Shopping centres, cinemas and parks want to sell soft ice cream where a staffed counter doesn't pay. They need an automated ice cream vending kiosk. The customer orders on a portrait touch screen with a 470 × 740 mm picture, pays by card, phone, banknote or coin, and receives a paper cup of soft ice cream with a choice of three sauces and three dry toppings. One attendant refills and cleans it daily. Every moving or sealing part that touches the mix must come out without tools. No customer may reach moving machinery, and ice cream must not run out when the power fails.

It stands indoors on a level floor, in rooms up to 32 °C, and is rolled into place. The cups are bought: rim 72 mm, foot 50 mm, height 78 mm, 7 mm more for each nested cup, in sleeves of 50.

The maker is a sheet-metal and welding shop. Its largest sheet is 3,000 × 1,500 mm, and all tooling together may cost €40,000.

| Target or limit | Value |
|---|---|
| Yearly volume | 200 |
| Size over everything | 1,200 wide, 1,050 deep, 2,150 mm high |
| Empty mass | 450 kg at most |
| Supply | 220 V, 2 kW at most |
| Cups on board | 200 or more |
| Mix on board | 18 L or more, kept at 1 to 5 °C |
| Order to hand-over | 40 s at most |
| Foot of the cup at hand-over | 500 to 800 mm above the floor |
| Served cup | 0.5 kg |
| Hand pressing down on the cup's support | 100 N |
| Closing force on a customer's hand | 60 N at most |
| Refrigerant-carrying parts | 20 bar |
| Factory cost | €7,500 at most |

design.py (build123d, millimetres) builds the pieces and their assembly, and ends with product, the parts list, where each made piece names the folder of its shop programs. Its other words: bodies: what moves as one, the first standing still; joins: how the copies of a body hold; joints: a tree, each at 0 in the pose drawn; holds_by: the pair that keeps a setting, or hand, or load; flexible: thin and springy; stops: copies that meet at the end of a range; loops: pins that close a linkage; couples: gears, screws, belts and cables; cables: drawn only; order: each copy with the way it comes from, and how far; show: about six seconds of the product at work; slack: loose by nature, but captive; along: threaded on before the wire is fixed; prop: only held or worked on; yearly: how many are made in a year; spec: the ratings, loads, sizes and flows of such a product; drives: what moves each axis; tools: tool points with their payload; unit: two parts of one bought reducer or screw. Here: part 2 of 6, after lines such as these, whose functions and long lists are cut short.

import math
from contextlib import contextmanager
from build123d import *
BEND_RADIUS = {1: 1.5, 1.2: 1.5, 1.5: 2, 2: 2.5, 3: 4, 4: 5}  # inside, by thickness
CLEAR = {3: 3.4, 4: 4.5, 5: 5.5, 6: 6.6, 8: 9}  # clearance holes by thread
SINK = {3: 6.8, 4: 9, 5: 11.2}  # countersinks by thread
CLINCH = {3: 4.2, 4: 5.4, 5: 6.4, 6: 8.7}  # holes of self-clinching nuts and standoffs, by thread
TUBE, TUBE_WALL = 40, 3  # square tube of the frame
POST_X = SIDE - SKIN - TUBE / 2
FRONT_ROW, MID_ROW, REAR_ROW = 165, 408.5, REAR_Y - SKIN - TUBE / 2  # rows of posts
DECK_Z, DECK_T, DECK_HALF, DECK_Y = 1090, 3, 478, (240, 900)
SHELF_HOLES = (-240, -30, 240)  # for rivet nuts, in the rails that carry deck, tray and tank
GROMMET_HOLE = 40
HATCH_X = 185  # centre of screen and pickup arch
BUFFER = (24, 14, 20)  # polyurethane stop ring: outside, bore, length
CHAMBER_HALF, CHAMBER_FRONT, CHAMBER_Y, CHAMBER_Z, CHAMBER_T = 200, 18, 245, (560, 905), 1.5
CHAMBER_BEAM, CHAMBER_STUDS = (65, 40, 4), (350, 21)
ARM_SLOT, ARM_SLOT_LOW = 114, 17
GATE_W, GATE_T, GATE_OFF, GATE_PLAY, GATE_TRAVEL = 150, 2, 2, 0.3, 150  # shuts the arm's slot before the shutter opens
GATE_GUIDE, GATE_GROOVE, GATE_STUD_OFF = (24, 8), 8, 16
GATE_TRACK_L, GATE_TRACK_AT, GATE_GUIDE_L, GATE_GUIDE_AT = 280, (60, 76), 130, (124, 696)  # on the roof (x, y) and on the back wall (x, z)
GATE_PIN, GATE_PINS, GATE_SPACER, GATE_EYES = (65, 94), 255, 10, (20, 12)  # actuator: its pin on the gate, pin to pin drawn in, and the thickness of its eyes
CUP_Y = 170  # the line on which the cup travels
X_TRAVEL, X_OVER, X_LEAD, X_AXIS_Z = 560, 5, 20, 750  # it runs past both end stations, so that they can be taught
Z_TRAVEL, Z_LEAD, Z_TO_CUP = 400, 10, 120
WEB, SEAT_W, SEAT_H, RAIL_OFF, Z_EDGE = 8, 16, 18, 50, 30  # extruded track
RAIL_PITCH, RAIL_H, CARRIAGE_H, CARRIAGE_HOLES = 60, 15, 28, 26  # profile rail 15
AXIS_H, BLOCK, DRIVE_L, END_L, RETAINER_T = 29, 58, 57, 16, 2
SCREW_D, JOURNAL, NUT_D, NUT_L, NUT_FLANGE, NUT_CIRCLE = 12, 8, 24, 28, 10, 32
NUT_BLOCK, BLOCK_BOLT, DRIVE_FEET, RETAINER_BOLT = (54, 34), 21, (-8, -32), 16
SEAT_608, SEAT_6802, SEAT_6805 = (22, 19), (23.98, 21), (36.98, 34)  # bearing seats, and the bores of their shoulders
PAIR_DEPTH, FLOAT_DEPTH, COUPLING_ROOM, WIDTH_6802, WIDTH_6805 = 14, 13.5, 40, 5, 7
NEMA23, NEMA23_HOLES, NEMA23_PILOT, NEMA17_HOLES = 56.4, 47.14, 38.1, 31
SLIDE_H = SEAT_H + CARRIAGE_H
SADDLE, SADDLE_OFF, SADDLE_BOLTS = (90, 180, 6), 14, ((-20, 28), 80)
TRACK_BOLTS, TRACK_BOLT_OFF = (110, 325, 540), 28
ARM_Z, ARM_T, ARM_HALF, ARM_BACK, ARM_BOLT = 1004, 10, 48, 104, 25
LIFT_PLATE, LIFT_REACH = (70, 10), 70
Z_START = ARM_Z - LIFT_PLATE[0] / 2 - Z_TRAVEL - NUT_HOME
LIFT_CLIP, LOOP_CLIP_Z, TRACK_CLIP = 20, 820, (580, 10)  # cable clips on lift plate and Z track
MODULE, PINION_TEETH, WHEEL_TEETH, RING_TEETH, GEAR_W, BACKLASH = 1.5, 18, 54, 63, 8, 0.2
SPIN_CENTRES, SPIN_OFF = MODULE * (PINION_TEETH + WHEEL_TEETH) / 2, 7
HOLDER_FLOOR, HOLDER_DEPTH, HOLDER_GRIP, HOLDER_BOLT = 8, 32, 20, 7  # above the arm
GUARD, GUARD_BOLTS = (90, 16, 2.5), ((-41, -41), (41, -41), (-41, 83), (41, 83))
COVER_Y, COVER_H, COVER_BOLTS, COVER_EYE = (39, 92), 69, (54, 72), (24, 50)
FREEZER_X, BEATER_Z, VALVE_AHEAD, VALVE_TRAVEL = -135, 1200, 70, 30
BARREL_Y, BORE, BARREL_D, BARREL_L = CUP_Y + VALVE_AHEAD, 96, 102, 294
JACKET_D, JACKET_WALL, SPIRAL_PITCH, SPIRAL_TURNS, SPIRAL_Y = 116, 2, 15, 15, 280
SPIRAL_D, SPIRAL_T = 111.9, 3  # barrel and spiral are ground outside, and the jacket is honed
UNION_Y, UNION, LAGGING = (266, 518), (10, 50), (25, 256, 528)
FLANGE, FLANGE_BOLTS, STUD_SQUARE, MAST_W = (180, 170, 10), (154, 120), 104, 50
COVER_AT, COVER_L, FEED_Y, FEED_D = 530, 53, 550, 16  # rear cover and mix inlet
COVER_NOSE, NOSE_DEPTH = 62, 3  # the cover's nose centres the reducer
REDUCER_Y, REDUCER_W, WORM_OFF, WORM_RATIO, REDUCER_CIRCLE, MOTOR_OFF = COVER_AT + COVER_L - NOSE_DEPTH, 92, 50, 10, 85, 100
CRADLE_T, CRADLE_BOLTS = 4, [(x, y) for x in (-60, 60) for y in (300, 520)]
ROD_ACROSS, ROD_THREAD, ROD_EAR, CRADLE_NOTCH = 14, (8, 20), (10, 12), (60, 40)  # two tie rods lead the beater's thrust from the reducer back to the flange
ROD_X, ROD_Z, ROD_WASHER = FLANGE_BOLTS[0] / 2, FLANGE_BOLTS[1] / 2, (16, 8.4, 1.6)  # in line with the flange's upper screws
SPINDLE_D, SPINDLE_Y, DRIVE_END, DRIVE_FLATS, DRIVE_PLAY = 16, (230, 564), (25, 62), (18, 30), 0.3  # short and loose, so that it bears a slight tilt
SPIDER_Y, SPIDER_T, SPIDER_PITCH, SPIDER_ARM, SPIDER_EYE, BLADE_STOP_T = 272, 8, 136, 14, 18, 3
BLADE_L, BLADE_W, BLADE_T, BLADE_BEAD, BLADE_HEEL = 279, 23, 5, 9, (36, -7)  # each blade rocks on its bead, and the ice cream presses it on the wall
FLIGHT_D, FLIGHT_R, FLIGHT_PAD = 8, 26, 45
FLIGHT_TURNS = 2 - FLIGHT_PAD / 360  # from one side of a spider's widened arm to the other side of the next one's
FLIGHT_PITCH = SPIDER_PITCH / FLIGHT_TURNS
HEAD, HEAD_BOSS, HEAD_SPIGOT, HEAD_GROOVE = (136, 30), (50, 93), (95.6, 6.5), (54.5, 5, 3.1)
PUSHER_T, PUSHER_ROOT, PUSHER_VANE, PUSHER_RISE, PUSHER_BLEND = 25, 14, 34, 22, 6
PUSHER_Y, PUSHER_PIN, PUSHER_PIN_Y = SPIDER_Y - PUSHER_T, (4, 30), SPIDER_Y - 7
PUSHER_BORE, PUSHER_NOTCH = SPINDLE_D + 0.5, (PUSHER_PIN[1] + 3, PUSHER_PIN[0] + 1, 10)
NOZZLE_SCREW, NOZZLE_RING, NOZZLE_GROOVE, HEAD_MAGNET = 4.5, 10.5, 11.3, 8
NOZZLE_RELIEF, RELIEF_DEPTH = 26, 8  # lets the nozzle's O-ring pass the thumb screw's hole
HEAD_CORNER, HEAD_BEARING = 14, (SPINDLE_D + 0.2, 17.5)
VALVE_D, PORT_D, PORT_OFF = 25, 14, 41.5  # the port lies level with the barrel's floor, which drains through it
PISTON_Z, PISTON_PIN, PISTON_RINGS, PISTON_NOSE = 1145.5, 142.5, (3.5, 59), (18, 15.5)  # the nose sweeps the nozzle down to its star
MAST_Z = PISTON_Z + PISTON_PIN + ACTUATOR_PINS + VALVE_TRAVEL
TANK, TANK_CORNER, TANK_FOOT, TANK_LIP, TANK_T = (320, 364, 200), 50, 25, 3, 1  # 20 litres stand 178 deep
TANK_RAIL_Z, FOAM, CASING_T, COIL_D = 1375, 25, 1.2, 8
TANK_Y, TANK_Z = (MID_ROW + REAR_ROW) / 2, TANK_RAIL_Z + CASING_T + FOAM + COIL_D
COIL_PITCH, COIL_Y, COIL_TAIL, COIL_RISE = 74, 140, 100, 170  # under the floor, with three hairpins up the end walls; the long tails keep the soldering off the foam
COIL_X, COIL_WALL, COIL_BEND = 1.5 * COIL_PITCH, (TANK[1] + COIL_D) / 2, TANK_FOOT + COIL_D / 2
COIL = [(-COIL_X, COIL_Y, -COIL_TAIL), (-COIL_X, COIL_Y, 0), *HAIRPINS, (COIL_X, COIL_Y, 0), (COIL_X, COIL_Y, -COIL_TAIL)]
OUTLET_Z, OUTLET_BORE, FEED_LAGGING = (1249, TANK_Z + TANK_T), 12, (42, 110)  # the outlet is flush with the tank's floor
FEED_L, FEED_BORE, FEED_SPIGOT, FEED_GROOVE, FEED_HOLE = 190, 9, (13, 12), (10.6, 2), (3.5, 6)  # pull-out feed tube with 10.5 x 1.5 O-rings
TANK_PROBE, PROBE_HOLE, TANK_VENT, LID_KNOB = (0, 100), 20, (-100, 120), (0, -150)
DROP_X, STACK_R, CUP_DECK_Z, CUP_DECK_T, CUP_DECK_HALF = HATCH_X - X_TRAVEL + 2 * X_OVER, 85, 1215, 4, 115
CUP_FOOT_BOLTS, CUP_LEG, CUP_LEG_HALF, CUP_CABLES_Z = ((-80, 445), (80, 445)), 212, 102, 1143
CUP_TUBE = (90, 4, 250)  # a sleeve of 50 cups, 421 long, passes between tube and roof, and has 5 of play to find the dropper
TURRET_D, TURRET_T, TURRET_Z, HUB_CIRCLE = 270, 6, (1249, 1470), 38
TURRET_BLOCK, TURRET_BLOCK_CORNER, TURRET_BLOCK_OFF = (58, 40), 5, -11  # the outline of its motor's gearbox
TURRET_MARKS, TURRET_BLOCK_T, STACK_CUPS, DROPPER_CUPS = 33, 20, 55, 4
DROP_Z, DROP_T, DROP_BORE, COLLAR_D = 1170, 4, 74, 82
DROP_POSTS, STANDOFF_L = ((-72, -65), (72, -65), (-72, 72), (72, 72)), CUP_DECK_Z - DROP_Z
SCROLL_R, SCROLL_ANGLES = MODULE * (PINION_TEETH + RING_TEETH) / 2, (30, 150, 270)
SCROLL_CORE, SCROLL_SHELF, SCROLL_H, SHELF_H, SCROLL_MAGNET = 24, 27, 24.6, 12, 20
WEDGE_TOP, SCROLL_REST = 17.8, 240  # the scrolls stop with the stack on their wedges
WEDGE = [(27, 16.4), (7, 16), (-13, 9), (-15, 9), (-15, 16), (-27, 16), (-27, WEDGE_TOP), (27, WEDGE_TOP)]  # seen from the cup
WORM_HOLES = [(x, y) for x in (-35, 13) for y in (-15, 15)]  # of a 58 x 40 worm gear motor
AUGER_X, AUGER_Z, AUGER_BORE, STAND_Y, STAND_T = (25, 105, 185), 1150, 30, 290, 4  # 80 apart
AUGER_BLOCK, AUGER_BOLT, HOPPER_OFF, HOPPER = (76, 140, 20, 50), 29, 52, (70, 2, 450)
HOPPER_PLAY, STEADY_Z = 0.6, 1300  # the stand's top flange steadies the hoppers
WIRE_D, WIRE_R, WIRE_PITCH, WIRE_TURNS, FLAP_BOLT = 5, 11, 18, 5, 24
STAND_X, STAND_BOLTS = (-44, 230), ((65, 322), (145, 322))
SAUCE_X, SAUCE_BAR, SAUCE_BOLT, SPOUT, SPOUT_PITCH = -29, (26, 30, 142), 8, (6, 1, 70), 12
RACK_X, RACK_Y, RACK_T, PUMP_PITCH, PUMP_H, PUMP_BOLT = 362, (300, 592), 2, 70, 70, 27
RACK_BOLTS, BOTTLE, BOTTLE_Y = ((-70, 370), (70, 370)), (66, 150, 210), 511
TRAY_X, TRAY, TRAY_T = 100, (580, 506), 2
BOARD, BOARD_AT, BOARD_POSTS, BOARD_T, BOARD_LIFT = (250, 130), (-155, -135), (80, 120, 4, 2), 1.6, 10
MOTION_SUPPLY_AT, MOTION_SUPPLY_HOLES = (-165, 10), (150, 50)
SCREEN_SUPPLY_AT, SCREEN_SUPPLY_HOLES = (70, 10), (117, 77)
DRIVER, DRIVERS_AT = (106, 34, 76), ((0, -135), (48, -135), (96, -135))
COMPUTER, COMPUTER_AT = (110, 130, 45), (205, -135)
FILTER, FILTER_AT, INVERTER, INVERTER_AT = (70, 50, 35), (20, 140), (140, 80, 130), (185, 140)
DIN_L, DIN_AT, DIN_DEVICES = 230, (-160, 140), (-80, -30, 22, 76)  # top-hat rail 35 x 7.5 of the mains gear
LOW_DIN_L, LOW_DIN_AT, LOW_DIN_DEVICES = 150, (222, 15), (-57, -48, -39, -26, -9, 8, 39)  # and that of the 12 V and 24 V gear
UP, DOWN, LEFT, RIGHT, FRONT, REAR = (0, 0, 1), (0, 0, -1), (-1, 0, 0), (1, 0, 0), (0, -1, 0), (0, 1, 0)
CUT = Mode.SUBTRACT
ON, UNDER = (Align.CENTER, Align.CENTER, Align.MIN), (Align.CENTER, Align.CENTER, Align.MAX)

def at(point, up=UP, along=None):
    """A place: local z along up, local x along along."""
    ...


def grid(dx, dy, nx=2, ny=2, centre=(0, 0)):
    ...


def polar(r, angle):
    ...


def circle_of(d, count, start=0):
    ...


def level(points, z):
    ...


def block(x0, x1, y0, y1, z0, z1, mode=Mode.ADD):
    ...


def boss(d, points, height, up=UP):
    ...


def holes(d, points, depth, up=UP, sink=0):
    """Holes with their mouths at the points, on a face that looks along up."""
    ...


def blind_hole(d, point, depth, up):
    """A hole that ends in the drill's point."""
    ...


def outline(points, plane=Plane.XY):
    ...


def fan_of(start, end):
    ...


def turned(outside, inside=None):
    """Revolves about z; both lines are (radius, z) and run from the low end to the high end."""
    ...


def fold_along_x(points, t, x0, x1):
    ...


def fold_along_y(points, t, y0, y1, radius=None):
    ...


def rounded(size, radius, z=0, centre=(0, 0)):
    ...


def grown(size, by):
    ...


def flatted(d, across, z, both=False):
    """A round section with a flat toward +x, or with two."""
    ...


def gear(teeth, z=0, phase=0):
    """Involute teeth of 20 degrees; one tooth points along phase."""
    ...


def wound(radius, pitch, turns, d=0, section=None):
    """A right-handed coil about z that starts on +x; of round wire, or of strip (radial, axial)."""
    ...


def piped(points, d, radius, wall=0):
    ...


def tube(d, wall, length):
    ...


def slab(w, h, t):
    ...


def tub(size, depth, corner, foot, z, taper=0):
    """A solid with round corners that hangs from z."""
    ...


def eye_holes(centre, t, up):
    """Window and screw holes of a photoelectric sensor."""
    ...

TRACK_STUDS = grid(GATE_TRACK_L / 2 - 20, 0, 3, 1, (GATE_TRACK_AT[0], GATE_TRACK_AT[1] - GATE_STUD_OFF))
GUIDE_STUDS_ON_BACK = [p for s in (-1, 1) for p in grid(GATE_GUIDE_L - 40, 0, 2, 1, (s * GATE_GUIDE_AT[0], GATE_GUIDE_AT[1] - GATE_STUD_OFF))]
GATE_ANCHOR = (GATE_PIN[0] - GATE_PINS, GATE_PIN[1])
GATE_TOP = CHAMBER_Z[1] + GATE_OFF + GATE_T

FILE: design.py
def make_chamber_back():
    t, high, r = CHAMBER_T, CHAMBER_Z[1] - CHAMBER_Z[0], BEND_RADIUS[CHAMBER_T]
    with BuildPart() as back:
        fold_along_x([(CHAMBER_FRONT, high - t / 2), (CHAMBER_Y - t / 2, high - t / 2), (CHAMBER_Y - t / 2, t)], t, -CHAMBER_HALF, CHAMBER_HALF)
        for s in (-1, 1):  # clears the bends of the floor
            block(s * CHAMBER_HALF, s * (CHAMBER_HALF - r), CHAMBER_Y - t, CHAMBER_Y, t, t + r, CUT)
        block(-ARM_SLOT / 2, ARM_SLOT / 2, CUP_Y - ARM_SLOT / 2, CHAMBER_Y, ARM_SLOT_LOW, high, CUT)  # the arm comes down through this slot
        holes(4, level(TRACK_STUDS, high), t)
        holes(6, [(*GATE_ANCHOR, high)], t)
        holes(4, [(x, CHAMBER_Y, z - CHAMBER_Z[0]) for x, z in GUIDE_STUDS_ON_BACK], t, REAR)
    return back.part


def make_chamber_beam():
    (width, high, t), half = CHAMBER_BEAM, (CHAMBER_BEAM[0] - CHAMBER_BEAM[2]) / 2
    with BuildPart() as beam:  # the slots set the chamber to the shut door
        fold_along_x([(-half, -high), (-half, -t / 2), (half, -t / 2), (half, -high)], t, -CHAMBER_HALF, POST_X + TUBE / 2 - 8 - HATCH_X)
        with BuildSketch():
            with GridLocations(*CHAMBER_STUDS, 2, 2):
                SlotOverall(9, CLEAR[4], 90)
        extrude(amount=-t, mode=CUT)
    return beam.part


def make_gate():
    t, back = GATE_T, CHAMBER_Y + GATE_OFF + GATE_T / 2
    front_edge, low_edge = (edge - GATE_GROOVE + GATE_PLAY for edge in (GATE_TRACK_AT[1], GATE_GUIDE_AT[1]))
    with BuildPart() as gate:
        fold_along_x([(front_edge, -t / 2), (back, -t / 2), (back, low_edge - GATE_TOP)], t, -GATE_W / 2, GATE_W / 2)
        holes(6, [(*GATE_PIN, 0)], t)
    return gate.part


GROOVE_LOW, GROOVE_HIGH = GATE_OFF - GATE_PLAY, GATE_OFF + GATE_T + GATE_PLAY
GATE_SECTION = [(0, 0), (GATE_GUIDE[0], 0), GATE_GUIDE, (0, GATE_GUIDE[1]), (0, GROOVE_HIGH), (GATE_GROOVE, GROOVE_HIGH), (GATE_GROOVE, GROOVE_LOW), (0, GROOVE_LOW)]


def gate_rail(length, count):
    with BuildPart() as rail:
        extrude(outline(GATE_SECTION), length / 2, both=True)
        holes(CLEAR[4], [(GATE_STUD_OFF, GATE_GUIDE[1], s) for s, _ in grid((length - 40) / (count - 1), 0, count, 1)], GATE_GUIDE[1], REAR)
    return rail.part


def make_gate_track():
    return gate_rail(GATE_TRACK_L, 3)


def make_gate_guide():
    return gate_rail(GATE_GUIDE_L, 2)


# ================================================================ screw axes: local x along the travel, z away from the track
def thread_length(travel):
    return RETAINER_T + 2 * BUFFER[2] + NUT_FLANGE + NUT_L + travel


def rail_length(travel):
    return thread_length(travel) + 10


def rail_holes(travel):
    count = int((rail_length(travel) - 12) // RAIL_PITCH) + 1
    return [s for s, _ in grid(RAIL_PITCH, 0, count, 1, (thread_length(travel) / 2, 0))]


def block_feet(travel):
    return [(s, u) for s in (*DRIVE_FEET, thread_length(travel) + END_L / 2) for u in (-BLOCK_BOLT, BLOCK_BOLT)]


SEAT = [(RAIL_OFF + SEAT_W / 2, -WEB), (RAIL_OFF + SEAT_W / 2, SEAT_H), (RAIL_OFF - SEAT_W / 2, SEAT_H), (RAIL_OFF - SEAT_W / 2, 0)]
X_SECTION = SEAT + [(-u, h) for u, h in SEAT[::-1]]
Z_SECTION = SEAT + [(-Z_EDGE, 0), (-Z_EDGE, -WEB)]
Z_TRACK_BOLTS = [(X_AXIS_Z - Z_START + s, u) for s in (-SADDLE_BOLTS[1], SADDLE_BOLTS[1]) for u in SADDLE_BOLTS[0]]
X_TRACK_BOLTS = [(s, u) for s in TRACK_BOLTS for u in (-TRACK_BOLT_OFF, TRACK_BOLT_OFF)]


def track(section, travel, seats):
    extrude(outline(section, Plane.YZ.offset(-DRIVE_L)), DRIVE_L + thread_length(travel) + END_L + 4, dir=RIGHT)
    holes(4, [(s, u, SEAT_H) for s in rail_holes(travel) for u in seats], 12)
    holes(CLEAR[5], level(block_feet(travel), -WEB), WEB, DOWN, SINK[5])


def make_x_track():
    with BuildPart() as part:
        track(X_SECTION, X_TRAVEL, (-RAIL_OFF, RAIL_OFF))
        holes(CLEAR[6], level(X_TRACK_BOLTS, 0), WEB)
    return part.part


def make_z_track():
    with BuildPart() as part:
        track(Z_SECTION, Z_TRAVEL, (RAIL_OFF,))
        holes(CLEAR[5], level(Z_TRACK_BOLTS, 0), WEB)
        holes(4, [(TRACK_CLIP[0] - Z_START, TRACK_CLIP[1], 0)], WEB)
        holes(4, [(LOOP_CLIP_Z - Z_START, -Z_EDGE, -WEB / 2)], 7, FRONT)
    return part.part


def lead_in(d, z, up=UP):
    with Locations(at((0, 0, z), up)):
        Cone(d / 2, d / 2 + 0.4, 0.4, align=UNDER, mode=CUT)


def bearing_seat(seat, z, depth, through):
    holes(seat[0], [(0, 0, z)], depth)
    lead_in(seat[0], z)
    holes(seat[1], [(0, 0, z)], through)


def make_drive_block():
    with BuildPart() as part:  # the screw lies along z; the foot looks toward -y
        Box(BLOCK, BLOCK, DRIVE_L, align=UNDER)
        bearing_seat(SEAT_608, 0, PAIR_DEPTH, DRIVE_L)  # two 608 bearings
        holes(NEMA23_PILOT + 0.1, [(0, 0, -DRIVE_L)], COUPLING_ROOM, DOWN)  # NEMA 23 pilot, and room for the coupling
        lead_in(NEMA23_PILOT + 0.1, -DRIVE_L, DOWN)
        holes(5, level(grid(NEMA23_HOLES, NEMA23_HOLES), -DRIVE_L), 12, DOWN)
        holes(3, [(u, 0, 0) for u in (-RETAINER_BOLT, RETAINER_BOLT)], 10)
        holes(5, [(u, -AXIS_H, s) for s in DRIVE_FEET for u in (-BLOCK_BOLT, BLOCK_BOLT)], 12, FRONT)
        holes(20, [(0, BLOCK / 2, -35)], 16, REAR)  # way in for the coupling's key
    return part.part


def make_end_block():
    with BuildPart() as part:
        block(-BLOCK / 2, BLOCK / 2, -AXIS_H, 15, 0, END_L)
        bearing_seat(SEAT_608, END_L, FLOAT_DEPTH, END_L)  # the 608 bearing floats in this bore
        holes(8, [(BLOCK_BOLT, 0, END_L)], END_L)  # home sensor, M8 x 1
        holes(5, [(u, -AXIS_H, END_L / 2) for u in (-BLOCK_BOLT, BLOCK_BOLT)], 12, FRONT)
    return part.part


NUT_HOLES = [polar(NUT_CIRCLE / 2, a) for a in (30, 150, 210, 330)]


def make_nut_block():
    with BuildPart() as part:
        Box(*NUT_BLOCK, NUT_L, align=ON)
        holes(NUT_D + 0.1, [(0, 0, 0)], NUT_L, DOWN)
        lead_in(NUT_D + 0.1, 0, DOWN)
        holes(4, level(NUT_HOLES, 0), 10, DOWN)
        holes(5, [(u, NUT_BLOCK[1] / 2, NUT_L / 2) for u in (-BLOCK_BOLT, BLOCK_BOLT)], 14, REAR)
    return part.part


def make_bearing_retainer():
    with BuildPart() as plate:
        extrude(rounded((44, 32), 4), RETAINER_T)
        holes(19, [(0, 0, RETAINER_T)], RETAINER_T)
        holes(CLEAR[3], [(u, 0, RETAINER_T) for u in (-RETAINER_BOLT, RETAINER_BOLT)], RETAINER_T)
    return plate.part


SADDLE_CARRIAGE_BOLTS = [p for u in (-RAIL_OFF, RAIL_OFF) for p in grid(CARRIAGE_HOLES, CARRIAGE_HOLES, centre=(0, u))]
NUT_BLOCK_BOLTS = grid(0, 2 * BLOCK_BOLT, 1, 2)


def make_saddle():
    t = SADDLE[2]
    with BuildPart() as saddle:
        extrude(rounded(SADDLE, 6), t)
        holes(CLEAR[4], level(SADDLE_CARRIAGE_BOLTS, t), t, sink=SINK[4])
        holes(CLEAR[5], level(NUT_BLOCK_BOLTS, t), t, sink=SINK[5])
        holes(5, [(u - SADDLE_OFF, s * SADDLE_BOLTS[1], t) for u in SADDLE_BOLTS[0] for s in (-1, 1)], t)
    return saddle.part


LIFT_CARRIAGE_BOLTS = grid(CARRIAGE_HOLES, CARRIAGE_HOLES, centre=(0, RAIL_OFF))


def make_lift_plate():
    high, t = LIFT_PLATE
    with BuildPart() as plate:
        block(-high / 2, high / 2, -Z_EDGE, LIFT_REACH, 0, t)
        holes(CLEAR[4], level(LIFT_CARRIAGE_BOLTS, t), t)
        holes(CLEAR[5], level(NUT_BLOCK_BOLTS, t), t)
        holes(5, [(high / 2, RAIL_OFF / 2 + u, t / 2) for u in (-ARM_BOLT, ARM_BOLT)], 14, RIGHT)
        holes(4, [(LIFT_CLIP, -Z_EDGE, t / 2)], 10, FRONT)
    return plate.part


# ================================================================ arm and cup spin
SPIN_BOLTS = [(x, SPIN_CENTRES + SPIN_OFF + y) for x, y in circle_of(31, 3, 90)]
SPIN_SUNK = 0.5  # the heads lie so far under the face: the gearbox takes 3 mm of screw at most
ARM_BOLTS = grid(2 * ARM_BOLT, 0, 2, 1, (0, Z_TO_CUP + AXIS_H - SLIDE_H - LIFT_PLATE[1] / 2))


def make_arm():
    with BuildPart() as arm:
        extrude(rounded((2 * ARM_HALF, ARM_HALF + ARM_BACK), 6, centre=(0, (ARM_BACK - ARM_HALF) / 2)), ARM_T)
        bearing_seat(SEAT_6805, ARM_T, WIDTH_6805, ARM_T)
        holes(12.5, [(0, SPIN_CENTRES, ARM_T)], ARM_T)
        holes(CLEAR[5], level(ARM_BOLTS, ARM_T), ARM_T)
        holes(CLEAR[3], level(SPIN_BOLTS, 0), ARM_T, DOWN, SINK[3] + 2 * SPIN_SUNK)
        holes(4, level(GUARD_BOLTS, ARM_T), ARM_T)
        for s, way in ((-1, LEFT), (1, RIGHT)):
            holes(3, [(s * ARM_HALF, y, ARM_T / 2) for y in COVER_BOLTS], 8, way)
    return arm.part


HOLDER_TOP = HOLDER_FLOOR + HOLDER_DEPTH
HOLDER_OUTSIDE = [(12.1, -4.3), (12.5, -3.9), (12.5, 0), (14.2, 0), (14.2, 1.5), (37.5, 1.5), (37.5, HOLDER_TOP - 0.5), (37, HOLDER_TOP)]  # it roofs its bearing
HOLDER_INSIDE = [(0, -4.3), (0, HOLDER_FLOOR), (25.4, HOLDER_FLOOR), (27.6, HOLDER_FLOOR + HOLDER_GRIP), (36.5, HOLDER_TOP)]  # the flared mouth rights a falling cup


def make_cup_holder():
    with BuildPart() as holder:
        turned(HOLDER_OUTSIDE, HOLDER_INSIDE)
        holes(CLEAR[4], level(circle_of(2 * HOLDER_BOLT, 2), HOLDER_FLOOR), 14, sink=SINK[4])
    return holder.part


def tip_radius(teeth):
    return MODULE * (teeth / 2 + 1)


PINION_BORE = (5.96, 5.46)
WHEEL_HUB = [(14.2, GEAR_W), (14.2, 13), (12.5, 13), (12.5, 15.1), (12.1, 15.5)]


def make_spin_wheel():
    with BuildPart() as wheel:
        extrude(gear(WHEEL_TEETH), GEAR_W, dir=UP)
        turned(WHEEL_HUB)
        holes(4, level(circle_of(2 * HOLDER_BOLT, 2), 0), 16, DOWN)
    return wheel.part


def make_spin_pinion():
    with BuildPart() as pinion:
        extrude(gear(PINION_TEETH), GEAR_W, dir=UP)
        extrude(flatted(*PINION_BORE, 0), GEAR_W, mode=CUT)  # pressed on a 6 mm D shaft
    return pinion.part


def make_gear_guard():
    back, high, wall = GUARD
    size, centre = (2 * ARM_HALF, ARM_HALF + back), (0, (back - ARM_HALF) / 2)
    with BuildPart() as guard:
        extrude(rounded(size, 6, centre=centre), high)
        extrude(rounded(grown(size, -wall), 6 - wall, wall, centre), high, mode=CUT)
        boss(11, level(GUARD_BOLTS, 0), high)
        with Locations((0, SPIN_CENTRES)):  # keeps the pinion from creeping off its shaft
            add(tube(16, 4, high - GEAR_W - 2.6))
        holes(CLEAR[4], level(GUARD_BOLTS, high), high)
    return guard.part


def make_motor_cover():
    wall, start = ARM_HALF + 0.5, COVER_Y[0] + 1 + BEND_RADIUS[1] + 1.5
    with BuildPart() as cover:
        fold_along_y([(-wall, -ARM_T), (-wall, COVER_H - 0.5), (wall, COVER_H - 0.5), (wall, -ARM_T)], 1, start, COVER_Y[1])
        fold_along_x([(start, COVER_H - 0.5), (COVER_Y[0] + 0.5, COVER_H - 0.5), (COVER_Y[0] + 0.5, 1)], 1, 3 - ARM_HALF, ARM_HALF - 3)
        for s, way in ((-1, LEFT), (1, RIGHT)):
            holes(CLEAR[3], [(s * (ARM_HALF + 1), y, -ARM_T / 2) for y in COVER_BOLTS], 1, way)
        eye_holes((COVER_EYE[0], COVER_Y[0], COVER_EYE[1] - 4), 1, FRONT)
    return cover.part


# ================================================================ freezer
def make_cradle():
    t, half, axis = CRADLE_T, FLANGE[0] / 2, BEATER_Z - DECK_Z
    front, rear, top = BARREL_Y + FLANGE[2], REDUCER_Y, axis + ROD_Z + ROD_EAR[1]
    with BuildPart() as cradle:
        fold_along_x([(front + t / 2, axis + FLANGE[1] / 2), (front + t / 2, t / 2), (rear - t / 2, t / 2), (rear - t / 2, top)], t, -half, half)
        holes(JACKET_D + 8, [(0, front, axis)], t, FRONT)  # open upward: the cylinder is lowered in
        block(-JACKET_D / 2 - 4, JACKET_D / 2 + 4, front, front + t, axis, axis + FLANGE[1], CUT)
        for s in (-1, 1):
            block(s * CRADLE_NOTCH[0], s * half, rear - t, rear, axis - CRADLE_NOTCH[1], axis + CRADLE_NOTCH[1], CUT)  # room for the motor's screws
            block(s * (ROD_X + ROD_EAR[0]), s * half, rear - t, rear, axis, top, CUT)  # and for its flange
            holes(CLEAR[8], [(s * ROD_X, rear, axis + ROD_Z)], t, REAR)  # open upward: the tie rod is lowered in with its screw
            block(s * ROD_X - CLEAR[8] / 2, s * ROD_X + CLEAR[8] / 2, rear - t, rear, axis + ROD_Z, top, CUT)
        holes(CLEAR[8], [(x, front, axis + z) for x, z in grid(*FLANGE_BOLTS)], t, FRONT)
        holes(COVER_NOSE + 2, [(0, rear, axis)], t, REAR)
        holes(CLEAR[8], [(x, rear, axis + z) for x, z in circle_of(REDUCER_CIRCLE, 4, 45)], t, REAR)
        holes(CLINCH[6], level(CRADLE_BOLTS, t), t)
    return cradle.part


def make_barrel():
    return tube(BARREL_D, (BARREL_D - BORE) / 2, BARREL_L)


def make_jacket_spiral():
    return wound((BARREL_D + SPIRAL_D) / 4, SPIRAL_PITCH, SPIRAL_TURNS, section=((SPIRAL_D - BARREL_D) / 2, SPIRAL_T))  # the barrel has no groove for it


JACKET_Y = BARREL_Y + FLANGE[2]
JACKET_L = COVER_AT + 6 - JACKET_Y
ROD_L, ROD_FACE, ROD_CHAMFER = REDUCER_Y - JACKET_Y - 2 * CRADLE_T, 12.5, 2  # the chamfers lead it in between the cradle's walls
ROD_OUTSIDE = [(ROD_FACE / 2, 0), (ROD_FACE / 2 + ROD_CHAMFER, ROD_CHAMFER), (ROD_FACE / 2 + ROD_CHAMFER, ROD_L - ROD_CHAMFER), (ROD_FACE / 2, ROD_L)]


def make_tie_rod():
    with BuildPart() as rod:
        turned(ROD_OUTSIDE)
        extrude(hexagon(ROD_ACROSS, 0), ROD_L, mode=Mode.INTERSECT)
        for z, way in ((0, DOWN), (ROD_L, UP)):
            blind_hole(ROD_THREAD[0], (0, 0, z), ROD_THREAD[1], way)
    return rod.part


def make_jacket():
    with BuildPart() as jacket:
        add(tube(JACKET_D, JACKET_WALL, JACKET_L))
        holes(UNION[0] + 0.1, [(0, -JACKET_D / 2, y - JACKET_Y) for y in UNION_Y], 4, FRONT)
    return jacket.part


def make_union():
    return tube(UNION[0], 1, UNION[1])


def make_front_flange():
    t, mast = FLANGE[2], MAST_Z - BEATER_Z
    with BuildPart() as flange:
        with BuildSketch():
            RectangleRounded(*FLANGE[:2], 10)
            with Locations((0, mast / 2)):  # mast of the valve's actuator
                SlotCenterToCenter(mast, MAST_W, 90)
            Circle(BARREL_D / 2 + 0.15, mode=CUT)
        extrude(amount=t)
        holes(CLEAR[8], level(grid(*FLANGE_BOLTS) + [(0, mast)], t), t)
        holes(8, level(grid(STUD_SQUARE, STUD_SQUARE), t), t)
    return flange.part


NOSE_R, SEAL_FACE = COVER_NOSE / 2 - 0.02, 39.5  # the boot seal runs on this face
COVER_OUTSIDE = [(55.45, 0), (55.95, 0.5), (55.95, 6), (58, 6), (58, 39), (57, 40), (NOSE_R, 40), (NOSE_R, COVER_L - 0.6), (NOSE_R - 0.6, COVER_L)]
COVER_INSIDE = [(51.05, 0), (51.05, 4), (BORE / 2, 4), (BORE / 2, 32), (27, 32), (23, SEAL_FACE), (13.5, SEAL_FACE), (13.5, COVER_L)]


def make_rear_cover():
    with BuildPart() as cover:
        turned(COVER_OUTSIDE, COVER_INSIDE)
        holes(22, [(0, -58, FEED_Y - COVER_AT)], 16, FRONT)
        blind_hole(4.1, (-58, 0, FEED_Y - COVER_AT), 7, LEFT)  # pocket of the temperature probe
        holes(4, [(0, NOSE_R, SEAL_FACE + 3.5)], 19, REAR)  # a leaking seal drains here onto the deck, not into the reducer
    return cover.part


def make_beater_spindle():
    with BuildPart() as spindle:
        Cylinder(SPINDLE_D / 2, SPINDLE_Y[1] - SPINDLE_Y[0], align=ON)
        holes(PUSHER_PIN[0], [(SPINDLE_D / 2, 0, PUSHER_PIN_Y - SPINDLE_Y[0])], SPINDLE_D, RIGHT)
    return spindle.part


DRIVE_END_Y = SPIDER_Y + 2 * SPIDER_PITCH + SPIDER_T
DRIVE_END_OUTSIDE = [(DRIVE_END[0] / 2, 0), (DRIVE_END[0] / 2, DRIVE_END[1] - 4), (DRIVE_END[0] / 2 - 1.4, DRIVE_END[1])]
DRIVE_END_INSIDE = [(SPINDLE_D / 2 + 0.05, 0), (SPINDLE_D / 2 + 0.05, 13), (0, 13), (0, DRIVE_END[1])]


def make_drive_end():
    with BuildPart() as end:
        turned(DRIVE_END_OUTSIDE, DRIVE_END_INSIDE)
        for s in (-1, 1):
            block(s * DRIVE_FLATS[0] / 2, s * DRIVE_END[0], -DRIVE_END[0], DRIVE_END[0], DRIVE_END[1] - DRIVE_FLATS[1], DRIVE_END[1], CUT)
    return end.part


def blade_place():
    """A blade's bead and lean, with its edge on the barrel's wall."""
    heel, edge, wall = Vector(BLADE_HEEL), Vector(BLADE_W, -BLADE_T / 2), BORE / 2 - 0.03
    turn = math.acos((wall**2 - heel.length**2 - edge.length**2) / (2 * heel.length * edge.length))
    return Pos(heel) * Rot(0, 0, math.degrees(math.atan2(heel.Y, heel.X) + turn - math.atan2(edge.Y, edge.X)))

BLADES = [Rot(0, 0, 120 * k) * blade_place() for k in range(3)]
BLADE_WEB = [(0, -BLADE_T / 2), (BLADE_W, -BLADE_T / 2), (BLADE_W, 0.5 - BLADE_T / 2), (BLADE_W - 8, BLADE_T / 2), (0, BLADE_T / 2)]
BLADE_GAP = [(0, -2.2), (SPIDER_EYE, -11), (SPIDER_EYE, 11), (0, 2.2)]  # lets the blade rock, and keeps its bead in


def spider_arms(hub):
    with BuildSketch() as sketch:
        Circle(hub)
        with PolarLocations(0, 3):
            Rectangle(BLADE_HEEL[0], SPIDER_ARM, align=(Align.MIN, Align.MAX))
        with Locations(*BLADES):
            Circle(SPIDER_EYE / 2)
    return sketch.sketch


def make_spider():
    with BuildPart() as spider:
        with BuildSketch():
            Circle(FLIGHT_R + FLIGHT_D / 2 + 2)
            add(fan_of(-FLIGHT_PAD, 0), mode=Mode.INTERSECT)
            add(spider_arms(SPIDER_ARM + 2))
            Circle(SPINDLE_D / 2 + 0.1, mode=CUT)
            with Locations(*BLADES):
                Circle(BLADE_BEAD / 2 + 0.25, mode=CUT)
                Polygon(*BLADE_GAP, align=None, mode=CUT)
        extrude(amount=SPIDER_T)
    return spider.part


def make_blade_stop():
    with BuildPart() as stop:  # takes the blades along when the beater is drawn out, and backs the seal
        extrude(spider_arms(SPIDER_ARM + 6), BLADE_STOP_T)
        holes(DRIVE_END[0] + 0.2, [(0, 0, BLADE_STOP_T)], BLADE_STOP_T)
    return stop.part


def make_flight():
    return wound(FLIGHT_R, FLIGHT_PITCH, FLIGHT_TURNS, FLIGHT_D)


def make_scraper_blade():
    with BuildPart() as blade:
        with BuildSketch():
            Circle(BLADE_BEAD / 2)
            Polygon(*BLADE_WEB, align=None)
        extrude(amount=BLADE_L / 2, both=True)
    return blade.part


VANES = (60, 180, 300)


def pusher_outline():
    with BuildSketch() as sketch:
        with PolarLocations(0, 3, VANES[0]):
            Rectangle(BORE, PUSHER_VANE, align=(Align.MIN, Align.CENTER))
        Circle(BORE / 2 - 2, mode=Mode.INTERSECT)
        fillet([v for v in sketch.vertices() if Vector(v).length < PUSHER_VANE], PUSHER_BLEND + 1)
    return sketch.sketch


def make_end_pusher():
    slope = Vector(0, PUSHER_VANE, PUSHER_RISE)
    blend = PUSHER_BLEND * slope.Z / slope.Y
    with BuildPart() as ramp:
        with BuildSketch(Plane.XZ):
            with Locations((PUSHER_ROOT + PUSHER_BLEND, PUSHER_RISE / 2 - blend)):
                Ellipse(PUSHER_BLEND, blend)
                Rectangle(BORE / 2, blend, align=(Align.MIN, Align.MIN))
                with Locations((-PUSHER_BLEND, 0)):
                    Rectangle(BORE / 2, PUSHER_T, align=(Align.MIN, Align.MAX))
        extrude(amount=slope.length / 2 + 1, dir=slope.normalized(), both=True)
    with BuildPart() as pusher:  # the ramps press the ice cream into the head's port
        extrude(pusher_outline(), PUSHER_T, dir=UP)
        holes(PUSHER_BORE, [(0, 0, PUSHER_T)], PUSHER_T)
        with BuildSketch(Plane.XY.offset(PUSHER_T)):  # the notch slides over the spindle's cross pin
            SlotOverall(*PUSHER_NOTCH[:2])
        extrude(amount=-PUSHER_NOTCH[2], mode=CUT)
        with PolarLocations(0, 3, VANES[0]):
            add(ramp.part, mode=CUT)
    return pusher.part


def make_head():
    side, t = HEAD
    ring, width, deep = HEAD_GROOVE
    with BuildPart() as head:  # z points away from the barrel, y up
        extrude(rounded((side, side), HEAD_CORNER), t)
        block(-HEAD_BOSS[0] / 2, HEAD_BOSS[0] / 2, -side / 2, side / 2, t, HEAD_BOSS[1])
        Cylinder(HEAD_SPIGOT[0] / 2, HEAD_SPIGOT[1], align=UNDER)
        add(tube(2 * ring + width, width, deep), mode=CUT)  # groove of the 104 x 4 O-ring
        holes(CLEAR[8], level(grid(STUD_SQUARE, STUD_SQUARE), t), t)
        holes(HEAD_BEARING[0], [(0, 0, -HEAD_SPIGOT[1])], HEAD_BEARING[1], DOWN)  # the beater's front bearing
        holes(PORT_D, [(0, -PORT_OFF, -HEAD_SPIGOT[1])], VALVE_AHEAD + HEAD_SPIGOT[1], DOWN)
        block(-PORT_D / 2, PORT_D / 2, -HEAD_SPIGOT[0] / 2, -PORT_OFF, -HEAD_SPIGOT[1], 0, CUT)  # the spigot is notched under the port
        holes(VALVE_D, [(0, side / 2, VALVE_AHEAD)], side, REAR, VALVE_D + 2)
        holes(NOZZLE_RELIEF, [(0, -side / 2, VALVE_AHEAD)], RELIEF_DEPTH, FRONT, NOZZLE_RELIEF + 1)
        holes(VALVE_D, [(0, RELIEF_DEPTH - side / 2, VALVE_AHEAD)], 1, FRONT, NOZZLE_RELIEF)
        holes(5, [(0, NOZZLE_SCREW - side / 2, HEAD_BOSS[1])], HEAD_BOSS[1] - VALVE_AHEAD)  # the nozzle's thumb screw
        holes(5, [(-side / 2, 0, HEAD_MAGNET)], 13, LEFT)  # magnet of the interlock
    return head.part


PISTON_R, PISTON_PIN_D, RING_GROOVE = VALVE_D / 2 - 0.05, 6.1, (10.1, 4)  # grooves of 20 x 3 O-rings
PISTON_COLLAR = BEATER_Z + HEAD[0] / 2 - PISTON_Z  # lands on the head when the valve is shut
PISTON_TIP = [(PISTON_NOSE[0] / 2 - 0.5, -PISTON_NOSE[1]), (PISTON_NOSE[0] / 2, 0.5 - PISTON_NOSE[1]), (PISTON_NOSE[0] / 2, 0), (PISTON_R - 0.5, 0), (PISTON_R, 0.5)]
PISTON_OUTSIDE = [*PISTON_TIP, *[p for z in PISTON_RINGS for p in ((PISTON_R, z - 2), (RING_GROOVE[0], z - 2), (RING_GROOVE[0], z + 2), (PISTON_R, z + 2))], (PISTON_R, PISTON_COLLAR), (16, PISTON_COLLAR), (16, PISTON_PIN + 10)]
PISTON_FORK = (20.4, 21)  # with the pin out, head and piston slide forward off the actuator's rod


def make_piston():
    radius, top = PISTON_OUTSIDE[-1]
    with BuildPart() as piston:
        turned(PISTON_OUTSIDE)
        block(-PISTON_FORK[0] / 2, PISTON_FORK[0] / 2, -radius, radius, top - PISTON_FORK[1], top, CUT)
        holes(PISTON_PIN_D, [(radius, 0, PISTON_PIN)], 2 * radius, RIGHT)
    return piston.part


NOZZLE_TIP, NOZZLE_STAR, NOZZLE_TOP = -6, -2.5, 13
NOZZLE_OUTSIDE = [(14, NOZZLE_TIP), (16, NOZZLE_TIP + 2), (16, 0), (NOZZLE_RELIEF / 2 - 0.1, 0), (NOZZLE_RELIEF / 2 - 0.1, RELIEF_DEPTH - 0.5), (PISTON_R, RELIEF_DEPTH), (PISTON_R, NOZZLE_TOP - 0.5), (PISTON_R - 0.5, NOZZLE_TOP)]
NOZZLE_GROOVES = ((NOZZLE_SCREW, 5.4), (NOZZLE_RING, 2))  # for the thumb screw's tip and a 22 x 1.5 O-ring
NOZZLE_INSIDE = [(5, NOZZLE_TIP), (5, NOZZLE_STAR), (9.2, NOZZLE_STAR), (9.2, NOZZLE_TOP - 0.6), (9.8, NOZZLE_TOP)]
STAR = [polar(9 if k % 2 else 5.2, 30 * k) for k in range(12)]


def make_nozzle():
    with BuildPart() as nozzle:
        turned(NOZZLE_OUTSIDE, NOZZLE_INSIDE)
        for z, width in NOZZLE_GROOVES:
            with Locations((0, 0, z - width / 2)):
                add(tube(VALVE_D + 2, VALVE_D / 2 + 1 - NOZZLE_GROOVE, width), mode=CUT)
        extrude(outline(STAR), NOZZLE_TIP, dir=UP, mode=CUT)
    return nozzle.part


POST_L, POST_FOOT, POST_TIP = VALVE_AHEAD - 10, (8, 22), (6, 20)  # threads and their depths
POST_OUTSIDE = [(9.5, 0), (10, 0.5), (10, POST_L - 0.5), (9.5, POST_L)]


def make_actuator_post():
    with BuildPart() as post:
        turned(POST_OUTSIDE)
        holes(POST_FOOT[0], [(0, 0, 0)], POST_FOOT[1], DOWN)
        holes(POST_TIP[0], [(0, 0, POST_L)], POST_TIP[1])
    return post.part


CASING = grown((TANK[0], TANK[1] + 2 * COIL_D), FOAM)
TANK_TOP = grown(CASING, TANK_LIP)
TANK_OUTLET = (0, FEED_Y - TANK_Y)
COIL_ENDS = grid(2 * COIL_X, 0, 2, 1, (0, COIL_Y))


def tank_form(inset):
    """The tank's outer face (inset 0) or inner face, as a solid with a plate on top."""
    top = TANK[2] + inset
    with BuildPart() as form:
        add(tub(grown(TANK, -inset), TANK[2], TANK_CORNER - inset, TANK_FOOT - inset, top))
        extrude(rounded(grown(TANK, 100), 10, top), 30)
        fillet([e for e in form.edges().filter_by_position(Axis.Z, top, top) if abs(e.center().X) < TANK[0] / 2 + 1 and abs(e.center().Y) < TANK[1] / 2 + 1], 8 + inset)
    return form.part


def make_mix_tank():
    with BuildPart() as tank:
        add(tank_form(0))
        add(tank_form(TANK_T), mode=CUT)
        extrude(rounded(TANK_TOP, 12), TANK[2] + TANK_T, mode=Mode.INTERSECT)
        holes(FEED_D + 0.2, [(*TANK_OUTLET, TANK_T)], TANK_T)
        holes(6.2, [(*TANK_PROBE, TANK_T)], TANK_T)
    return tank.part


OUTLET_L, FEED_SEAT = OUTLET_Z[1] - OUTLET_Z[0], FEED_SPIGOT[0] / 2
OUTLET_INSIDE = [(OUTLET_BORE / 2, 0), (OUTLET_BORE / 2, OUTLET_L - FEED_SPIGOT[1] - 2), (FEED_SEAT, OUTLET_L - FEED_SPIGOT[1] - 1), (FEED_SEAT, OUTLET_L - 1.2), (FEED_SEAT + 0.5, OUTLET_L)]
FEED_END = [(FEED_SEAT - 0.6, -FEED_SPIGOT[1]), (FEED_SEAT - 0.1, 1 - FEED_SPIGOT[1]), (FEED_SEAT - 0.1, 0), (FEED_D / 2, 0)]
FEED_OUTSIDE = FEED_END + [(r, FEED_L - z) for r, z in FEED_END[::-1]]
FEED_RINGS = (-FEED_SPIGOT[1] / 2, FEED_L + FEED_SPIGOT[1] / 2)


def make_outlet_tube():
    with BuildPart() as outlet:
        turned([(FEED_D / 2, 0), (FEED_D / 2, OUTLET_L)], OUTLET_INSIDE)
    return outlet.part


def make_feed_tube():
    with BuildPart() as feed:  # air goes down it and mix runs in by its side hole; upside down it shuts the tank, and pulled out it drains it
        turned(FEED_OUTSIDE, [(FEED_BORE / 2, z) for _, z in (FEED_OUTSIDE[0], FEED_OUTSIDE[-1])])
        for z in FEED_RINGS:
            with Locations((0, 0, z - FEED_GROOVE[1] / 2)):
                add(tube(FEED_D, (FEED_D - FEED_GROOVE[0]) / 2, FEED_GROOVE[1]), mode=CUT)
        holes(FEED_HOLE[0], [(FEED_D / 2, 0, FEED_HOLE[1])], FEED_D / 2, RIGHT)
    return feed.part


def make_tank_coil():
    return piped(COIL, COIL_D, COIL_BEND, 0.8)


CASING_H = TANK_Z + TANK[2] - TANK_RAIL_Z
FOAM_H = TANK[2] + COIL_D - 9
TANK_BOLTS = [(x - FREEZER_X, y - TANK_Y) for x in SHELF_HOLES[:2] for y in (MID_ROW, REAR_ROW)]


def make_tank_casing():
    t, wall, lug = CASING_T, (CASING[0] + CASING_T) / 2, REAR_ROW - TANK_Y + 12
    with BuildPart() as casing:
        fold_along_y([(-wall, CASING_H), (-wall, t / 2), (wall, t / 2), (wall, CASING_H)], t, -CASING[1] / 2 - t, CASING[1] / 2 + t)
        block(-140, 140, -lug, lug, 0, t)
        holes(CLEAR[6], level(TANK_BOLTS, t), t)
        holes(FEED_D + 4, level([TANK_OUTLET], t), t)
        holes(PROBE_HOLE, level([TANK_PROBE], t), t)
        holes(COIL_D + 4, level(COIL_ENDS, t), t)
    return casing.part


def make_casing_end():
    with BuildPart() as end:
        with BuildSketch() as sketch:
            Rectangle(CASING[0], CASING_H - CASING_T, align=(Align.CENTER, Align.MIN))
            fillet(sketch.vertices().group_by(Axis.Y)[0], 2)
        extrude(amount=CASING_T)
    return end.part


def make_floor_foam():
    with BuildPart() as foam:
        Box(*CASING, FOAM, align=ON)
        holes(FEED_D + 4, level([TANK_OUTLET, *COIL_ENDS], FOAM), FOAM)
        holes(PROBE_HOLE + 4, level([TANK_PROBE], FOAM), FOAM)
    return foam.part


def make_side_foam():
    return slab(CASING[1], FOAM_H, FOAM)


def make_end_foam():
    return slab(TANK[0], FOAM_H, FOAM)


def make_tank_lid():
    t, (x, y) = CASING_T, grown((TANK_TOP[0] / 2, TANK_TOP[1] / 2), 1)
    with BuildPart() as lid:
        fold_along_y([(-x, -16), (-x, t / 2), (x, t / 2), (x, -16)], t, 4 - y, y - 4)
        fold_along_x([(-y, -16), (-y, t / 2), (y, t / 2), (y, -16)], t, 4 - x, x - 4)
        holes(6.4, [(*TANK_VENT, t)], t)
        holes(CLEAR[8], [(*LID_KNOB, t)], t)
    return lid.part


# ================================================================ cup store and dropper
TURRET_AT = (0, STACK_R)
TURRET_BOLTS = [(-y, STACK_R - x) for x, y in WORM_HOLES]  # the motor lies toward the rear


def make_cup_deck():
    t, foot, leg = CUP_DECK_T, DECK_Z - CUP_DECK_Z, CUP_LEG
    with BuildPart() as deck:
        fold_along_x([(-84, t / 2), (leg, t / 2), (leg, foot + t / 2), (290, foot + t / 2)], t, -CUP_LEG_HALF, CUP_LEG_HALF)
        block(-CUP_DECK_HALF, CUP_DECK_HALF, -84, leg - 20, 0, t)
        holes(CUP_TUBE[0] - 2, [(0, 0, t)], t)
        holes(20, [(*TURRET_AT, t)], t)
        holes(CLEAR[4], level(TURRET_BOLTS, t), t)
        holes(4, level(DROP_POSTS, t), t)
        holes(8, [(TURRET_MARKS, STACK_R, t)], t)  # Hall sensor, M8 x 1
        holes(CLEAR[6], [(x, y - CUP_Y, foot + t) for x, y in CUP_FOOT_BOLTS], t)
        holes(GROMMET_HOLE, [(0, leg - t / 2, CUP_CABLES_Z - CUP_DECK_Z)], t, FRONT)
    return deck.part


def make_turret_block():
    with BuildPart() as part:
        extrude(rounded(TURRET_BLOCK, TURRET_BLOCK_CORNER, centre=(TURRET_BLOCK_OFF, 0)), TURRET_BLOCK_T)
        bearing_seat(SEAT_6802, TURRET_BLOCK_T, WIDTH_6802, TURRET_BLOCK_T)  # two bearings, 15 apart, take a push on the tubes
        holes(SEAT_6802[0], [(0, 0, 0)], WIDTH_6802, DOWN)
        lead_in(SEAT_6802[0], 0, DOWN)
        holes(CLEAR[4], level(WORM_HOLES, TURRET_BLOCK_T), TURRET_BLOCK_T)
    return part.part


HUB_BORE = (8.05, 7.05)  # slides on a D shaft of 8, with retaining compound
HUB_OUTSIDE = [(7.1, 0.5 - TURRET_BLOCK_T), (7.485, 0.9 - TURRET_BLOCK_T), (7.485, 0), (9, 0), (9, 4), (25, 4), (25, 10), (9.9, 10), (9.9, 13.5), (9.4, 14)]


def make_turret_hub():
    with BuildPart() as hub:
        turned(HUB_OUTSIDE)
        extrude(flatted(*HUB_BORE, HUB_OUTSIDE[0][1]), HUB_OUTSIDE[-1][1] - HUB_OUTSIDE[0][1], mode=CUT)
        holes(4, level(circle_of(HUB_CIRCLE, 4, 45), 10), 6)
    return hub.part


def make_turret_disc():
    with BuildPart() as disc:
        with BuildSketch():
            Circle(TURRET_D / 2)
            Circle(10, mode=CUT)
            with PolarLocations(STACK_R, 4):
                Circle(CUP_TUBE[0] / 2 + 0.1, mode=CUT)  # a cemented seat
        extrude(amount=TURRET_T)
        holes(6.1, level(circle_of(2 * TURRET_MARKS, 4), TURRET_T), TURRET_T)  # a magnet marks each tube
        holes(CLEAR[4], level(circle_of(HUB_CIRCLE, 4, 45), TURRET_T), TURRET_T)
    return disc.part


def make_cup_tube():
    return tube(*CUP_TUBE)


SCROLLS = [Location((*polar(SCROLL_R, a), 0), (0, 0, a)) for a in SCROLL_ANGLES]
RELEASE_MOTOR = SCROLLS[0] * Rot(0, 0, -90)
RELEASE_BOLTS = [tuple((RELEASE_MOTOR * Pos(*p)).position) for p in WORM_HOLES]
SCROLL_SENSOR = SCROLLS[1] * Pos(0, SCROLL_MAGNET)


def make_dropper_plate():
    with BuildPart() as plate:
        extrude(rounded((170, 162), 8, centre=(0, 1)), -DROP_T)
        holes(DROP_BORE + 4.2, [(0, 0, 0)], DROP_T)
        holes(14, [tuple(SCROLLS[0].position)], DROP_T)
        holes(6, [tuple(s.position) for s in SCROLLS[1:]], DROP_T)
        holes(8, [tuple(SCROLL_SENSOR.position)], DROP_T)
        holes(CLEAR[4], RELEASE_BOLTS, DROP_T, sink=SINK[4])
        holes(CLEAR[4], level(DROP_POSTS, 0), DROP_T)
    return plate.part


COLLAR_OUTSIDE = [(DROP_BORE / 2 + 2, -DROP_T), (DROP_BORE / 2 + 2, 0), (COLLAR_D / 2 - 0.15, 0), (COLLAR_D / 2 - 0.15, GEAR_W - 0.5), (COLLAR_D / 2 - 0.65, GEAR_W)]
COLLAR_INSIDE = [(DROP_BORE / 2, -DROP_T), (DROP_BORE / 2, GEAR_W - 1), (DROP_BORE / 2 + 1, GEAR_W)]


def make_dropper_collar():
    with BuildPart() as collar:
        turned(COLLAR_OUTSIDE, COLLAR_INSIDE)
    return collar.part


def make_ring_gear():
    with BuildPart() as ring:
        extrude(gear(RING_TEETH), GEAR_W, dir=UP)
        holes(COLLAR_D, [(0, 0, GEAR_W)], GEAR_W)
    return ring.part


def scroll():
    """In one turn the stack steps down onto the shelf; then, over the shelf's gap, the wedge takes it again and pushes its lowest cup off."""
    extrude(gear(PINION_TEETH, phase=180 / PINION_TEETH), GEAR_W, dir=UP)
    Cylinder(11, SHELF_H, align=ON)
    with Locations((0, 0, GEAR_W + 0.5)):
        Cylinder(SCROLL_CORE, SCROLL_H - GEAR_W - 0.5, align=ON)
    with BuildSketch(Plane.XY.offset(SHELF_H)) as shelf:
        Circle(SCROLL_SHELF)
        add(fan_of(SCROLL_REST + 55, SCROLL_REST + 305), mode=Mode.INTERSECT)
    extrude(shelf.sketch, SHELF_H - GEAR_W - 0.5, dir=DOWN)
    with BuildPart(mode=Mode.PRIVATE) as wedge:
        extrude(outline(WEDGE, Plane.YZ.offset(3)), SCROLL_SHELF, dir=RIGHT)
        Cylinder(SCROLL_SHELF, SCROLL_H, align=ON, mode=Mode.INTERSECT)
    add(wedge.part, rotation=(0, 0, SCROLL_REST))


def make_drive_scroll():
    with BuildPart() as part:
        scroll()
        extrude(flatted(8.2, 7.2, 0), SCROLL_H, mode=CUT)  # the flat drives it; epoxy keeps it on
    return part.part


def make_idler_scroll():
    with BuildPart() as part:
        scroll()
        holes(8.3, [(0, 0, SCROLL_H)], SCROLL_H)
        holes(6, [(0, SCROLL_MAGNET, GEAR_W + 0.5)], 3, DOWN)
    return part.part


# ================================================================ toppings and sauces
AUGER_MOTOR_BOLTS = [(x + y, AUGER_Z - z) for x in AUGER_X for z, y in WORM_HOLES]
AUGER_BLOCK_BOLTS = [(x + s * AUGER_BOLT, AUGER_Z) for x in AUGER_X for s in (-1, 1)]
SAUCE_BOLTS = grid(0, 2 * SAUCE_BOLT, 1, 2, (SAUCE_X, AUGER_Z))


def make_topping_stand():
    t, top = STAND_T, STEADY_Z - DECK_Z
    upright = lambda points: [(x, 0, z - DECK_Z) for x, z in points]
    with BuildPart() as stand:
        fold_along_x([(-HOPPER_OFF - HOPPER[0] / 2 - 10, top - t / 2), (t / 2, top - t / 2), (t / 2, t / 2), (50, t / 2)], t, *STAND_X)
        holes(HOPPER[0] + 2 * HOPPER_PLAY, [(x, -HOPPER_OFF, top) for x in AUGER_X], t)
        holes(14, upright([(x, AUGER_Z) for x in AUGER_X]), t, FRONT)
        holes(CLEAR[4], upright(AUGER_MOTOR_BOLTS), t, FRONT, SINK[4])
        holes(CLEAR[5], upright(AUGER_BLOCK_BOLTS), t, FRONT)
        holes(CLEAR[4], upright(SAUCE_BOLTS), t, FRONT)
        holes(CLEAR[6], [(x, y - STAND_Y, t) for x, y in STAND_BOLTS], t)
    return stand.part


OUTLET_OFF, OUTLET_D, THROAT, HOPPER_SEAT = STAND_Y - CUP_Y, 24, 28, 10
AUGER_DEPTH = OUTLET_OFF + OUTLET_D / 2 + 1
FUNNEL = (HOPPER[0] - 2 * HOPPER[1] - THROAT) / 2


def make_auger_block():
    width, length, low, high = AUGER_BLOCK
    with BuildPart() as part:  # the auger lies along y; the rear face is y = 0
        block(-width / 2, width / 2, -length, 0, -low, high)
        holes(HOPPER[0] + HOPPER_PLAY, [(0, -HOPPER_OFF, high)], HOPPER_SEAT)
        holes(THROAT, [(0, -HOPPER_OFF, high - HOPPER_SEAT)], high - HOPPER_SEAT, sink=THROAT + 2 * FUNNEL)
        holes(AUGER_BORE, [(0, 0, 0)], AUGER_DEPTH, REAR)
        holes(OUTLET_D, [(0, -OUTLET_OFF, -low)], low, DOWN)
        holes(5, [(s * AUGER_BOLT, 0, 0) for s in (-1, 1)], 16, REAR)
        for s in (-1, 1):
            blind_hole(2.3, (s * FLAP_BOLT, -OUTLET_OFF, -low), 11, DOWN)
    return part.part


def make_outlet_flap():
    with BuildPart() as flap:  # the cross opens under the topping and closes again
        with BuildSketch():
            RectangleRounded(2 * FLAP_BOLT + 14, 36, 5)
            for angle in (45, 135):
                SlotOverall(24, 1, angle, mode=CUT)
        extrude(amount=1)
        holes(CLEAR[3], level(grid(2 * FLAP_BOLT, 0, 2, 1), 1), 1)
    return flap.part


AUGER_HUB_OUTSIDE = [(AUGER_BORE / 2 - 0.2, 0.5), (AUGER_BORE / 2 - 0.2, 15.5), (AUGER_BORE / 2 - 0.7, 16), (WIRE_R - WIRE_D / 2, 16), (WIRE_R - WIRE_D / 2, 31), (WIRE_R - WIRE_D / 2 - 1, 32)]
AUGER_HUB_INSIDE = [(4.02, 0.5), (4.02, 14), (0, 14), (0, 32)]
AUGER_SET = 6


def make_auger_hub():
    with BuildPart() as hub:
        turned(AUGER_HUB_OUTSIDE, AUGER_HUB_INSIDE)
        holes(4, [(AUGER_BORE / 2, 0, AUGER_SET)], AUGER_BORE / 2, RIGHT)
    return hub.part


def make_auger_wire():
    return wound(WIRE_R, WIRE_PITCH, WIRE_TURNS, WIRE_D)


def make_hopper():
    return tube(*HOPPER)


LID_OUTSIDE = [(HOPPER[0] / 2 - 3.5, -8), (HOPPER[0] / 2 - 2.5, -7), (HOPPER[0] / 2 - 2.5, 0), (HOPPER[0] / 2 + 3, 0), (HOPPER[0] / 2 + 3, 3), (HOPPER[0] / 2 + 2, 4)]


def make_hopper_lid():
    with BuildPart() as lid:
        turned(LID_OUTSIDE)
    return lid.part


SPOUT_SEAT = SPOUT[0] + 0.2
SPOUT_Y = [CUP_Y + k * SPOUT_PITCH for k in (-1, 0, 1)]


def make_sauce_bar():
    width, high, length = SAUCE_BAR
    with BuildPart() as bar:
        block(-width / 2, width / 2, -length, 0, -high / 2, high / 2)
        holes(SPOUT_SEAT, [(0, y - STAND_Y, high / 2) for y in SPOUT_Y], high)
        holes(4, [(-width / 2, y - STAND_Y, 0) for y in SPOUT_Y], width / 2, LEFT)  # a set screw for each spout
        holes(4, [(0, 0, z) for z in (-SAUCE_BOLT, SAUCE_BOLT)], 16, REAR)
    return bar.part


def make_sauce_spout():
    return tube(*SPOUT)


PUMP_X = (-PUMP_PITCH, 0, PUMP_PITCH)
PUMP_BOLTS = [x + s * PUMP_BOLT for x in PUMP_X for s in (-1, 1)]


def make_sauce_rack():
    t, half = RACK_T, 1.5 * PUMP_PITCH + 2
    with BuildPart() as rack:
        fold_along_x([(RACK_Y[0] + t / 2, PUMP_H + 35), (RACK_Y[0] + t / 2, t / 2), (RACK_Y[1] - t / 2, t / 2), (RACK_Y[1] - t / 2, PUMP_H + 35)], t, -half, half)
        holes(30, [(x, RACK_Y[0], PUMP_H) for x in PUMP_X], t, FRONT)
        holes(CLINCH[4], [(x, RACK_Y[0], PUMP_H) for x in PUMP_BOLTS], t, FRONT)
        holes(CLEAR[6], level(RACK_BOLTS, t), t)
    return rack.part


# ================================================================ electrics
TRAY_BOLTS = [(x - TRAY_X, y - TANK_Y) for x in SHELF_HOLES[1:] for y in (MID_ROW, REAR_ROW)]
EAR = 6  # from a device's case to its screws
DEVICE_BOLTS = [p for place in DRIVERS_AT for p in grid(0, DRIVER[0] + 2 * EAR, 1, 2, place)] + [p for size, place in ((COMPUTER, COMPUTER_AT), (FILTER, FILTER_AT), (INVERTER, INVERTER_AT)) for p in grid(size[0] + 2 * EAR, 0, 2, 1, place)]
DIN_BOLTS = grid(DIN_L - 14, 0, 2, 1, DIN_AT) + grid(0, LOW_DIN_L - 14, 1, 2, LOW_DIN_AT)
EARTH_AT = (-100, 205)
TRAY_NUTS = DEVICE_BOLTS + DIN_BOLTS + [EARTH_AT]


def make_electrical_tray():
    t, wall = TRAY_T, TRAY[0] / 2
    with BuildPart() as tray:
        fold_along_y([(-wall, 22), (-wall, t / 2), (wall, t / 2), (wall, 22)], t, -TRAY[1] / 2, TRAY[1] / 2)
        holes(CLEAR[6], level(TRAY_BOLTS, t), t)
        holes(CLINCH[4], level(TRAY_NUTS, t), t)
        holes(CLEAR[4], level(grid(*MOTION_SUPPLY_HOLES, centre=MOTION_SUPPLY_AT), t), t)
        holes(CLEAR[3], level(grid(*SCREEN_SUPPLY_HOLES, centre=SCREEN_SUPPLY_AT), t), t)
        holes(CLINCH[3], level(grid(*BOARD_POSTS, centre=BOARD_AT), t), t)
    return tray.part


def make_io_board():
    with BuildPart() as board:
        Box(*BOARD, BOARD_T, align=ON)
        holes(3.2, level(grid(*BOARD_POSTS), BOARD_T), BOARD_T)
    return board.part
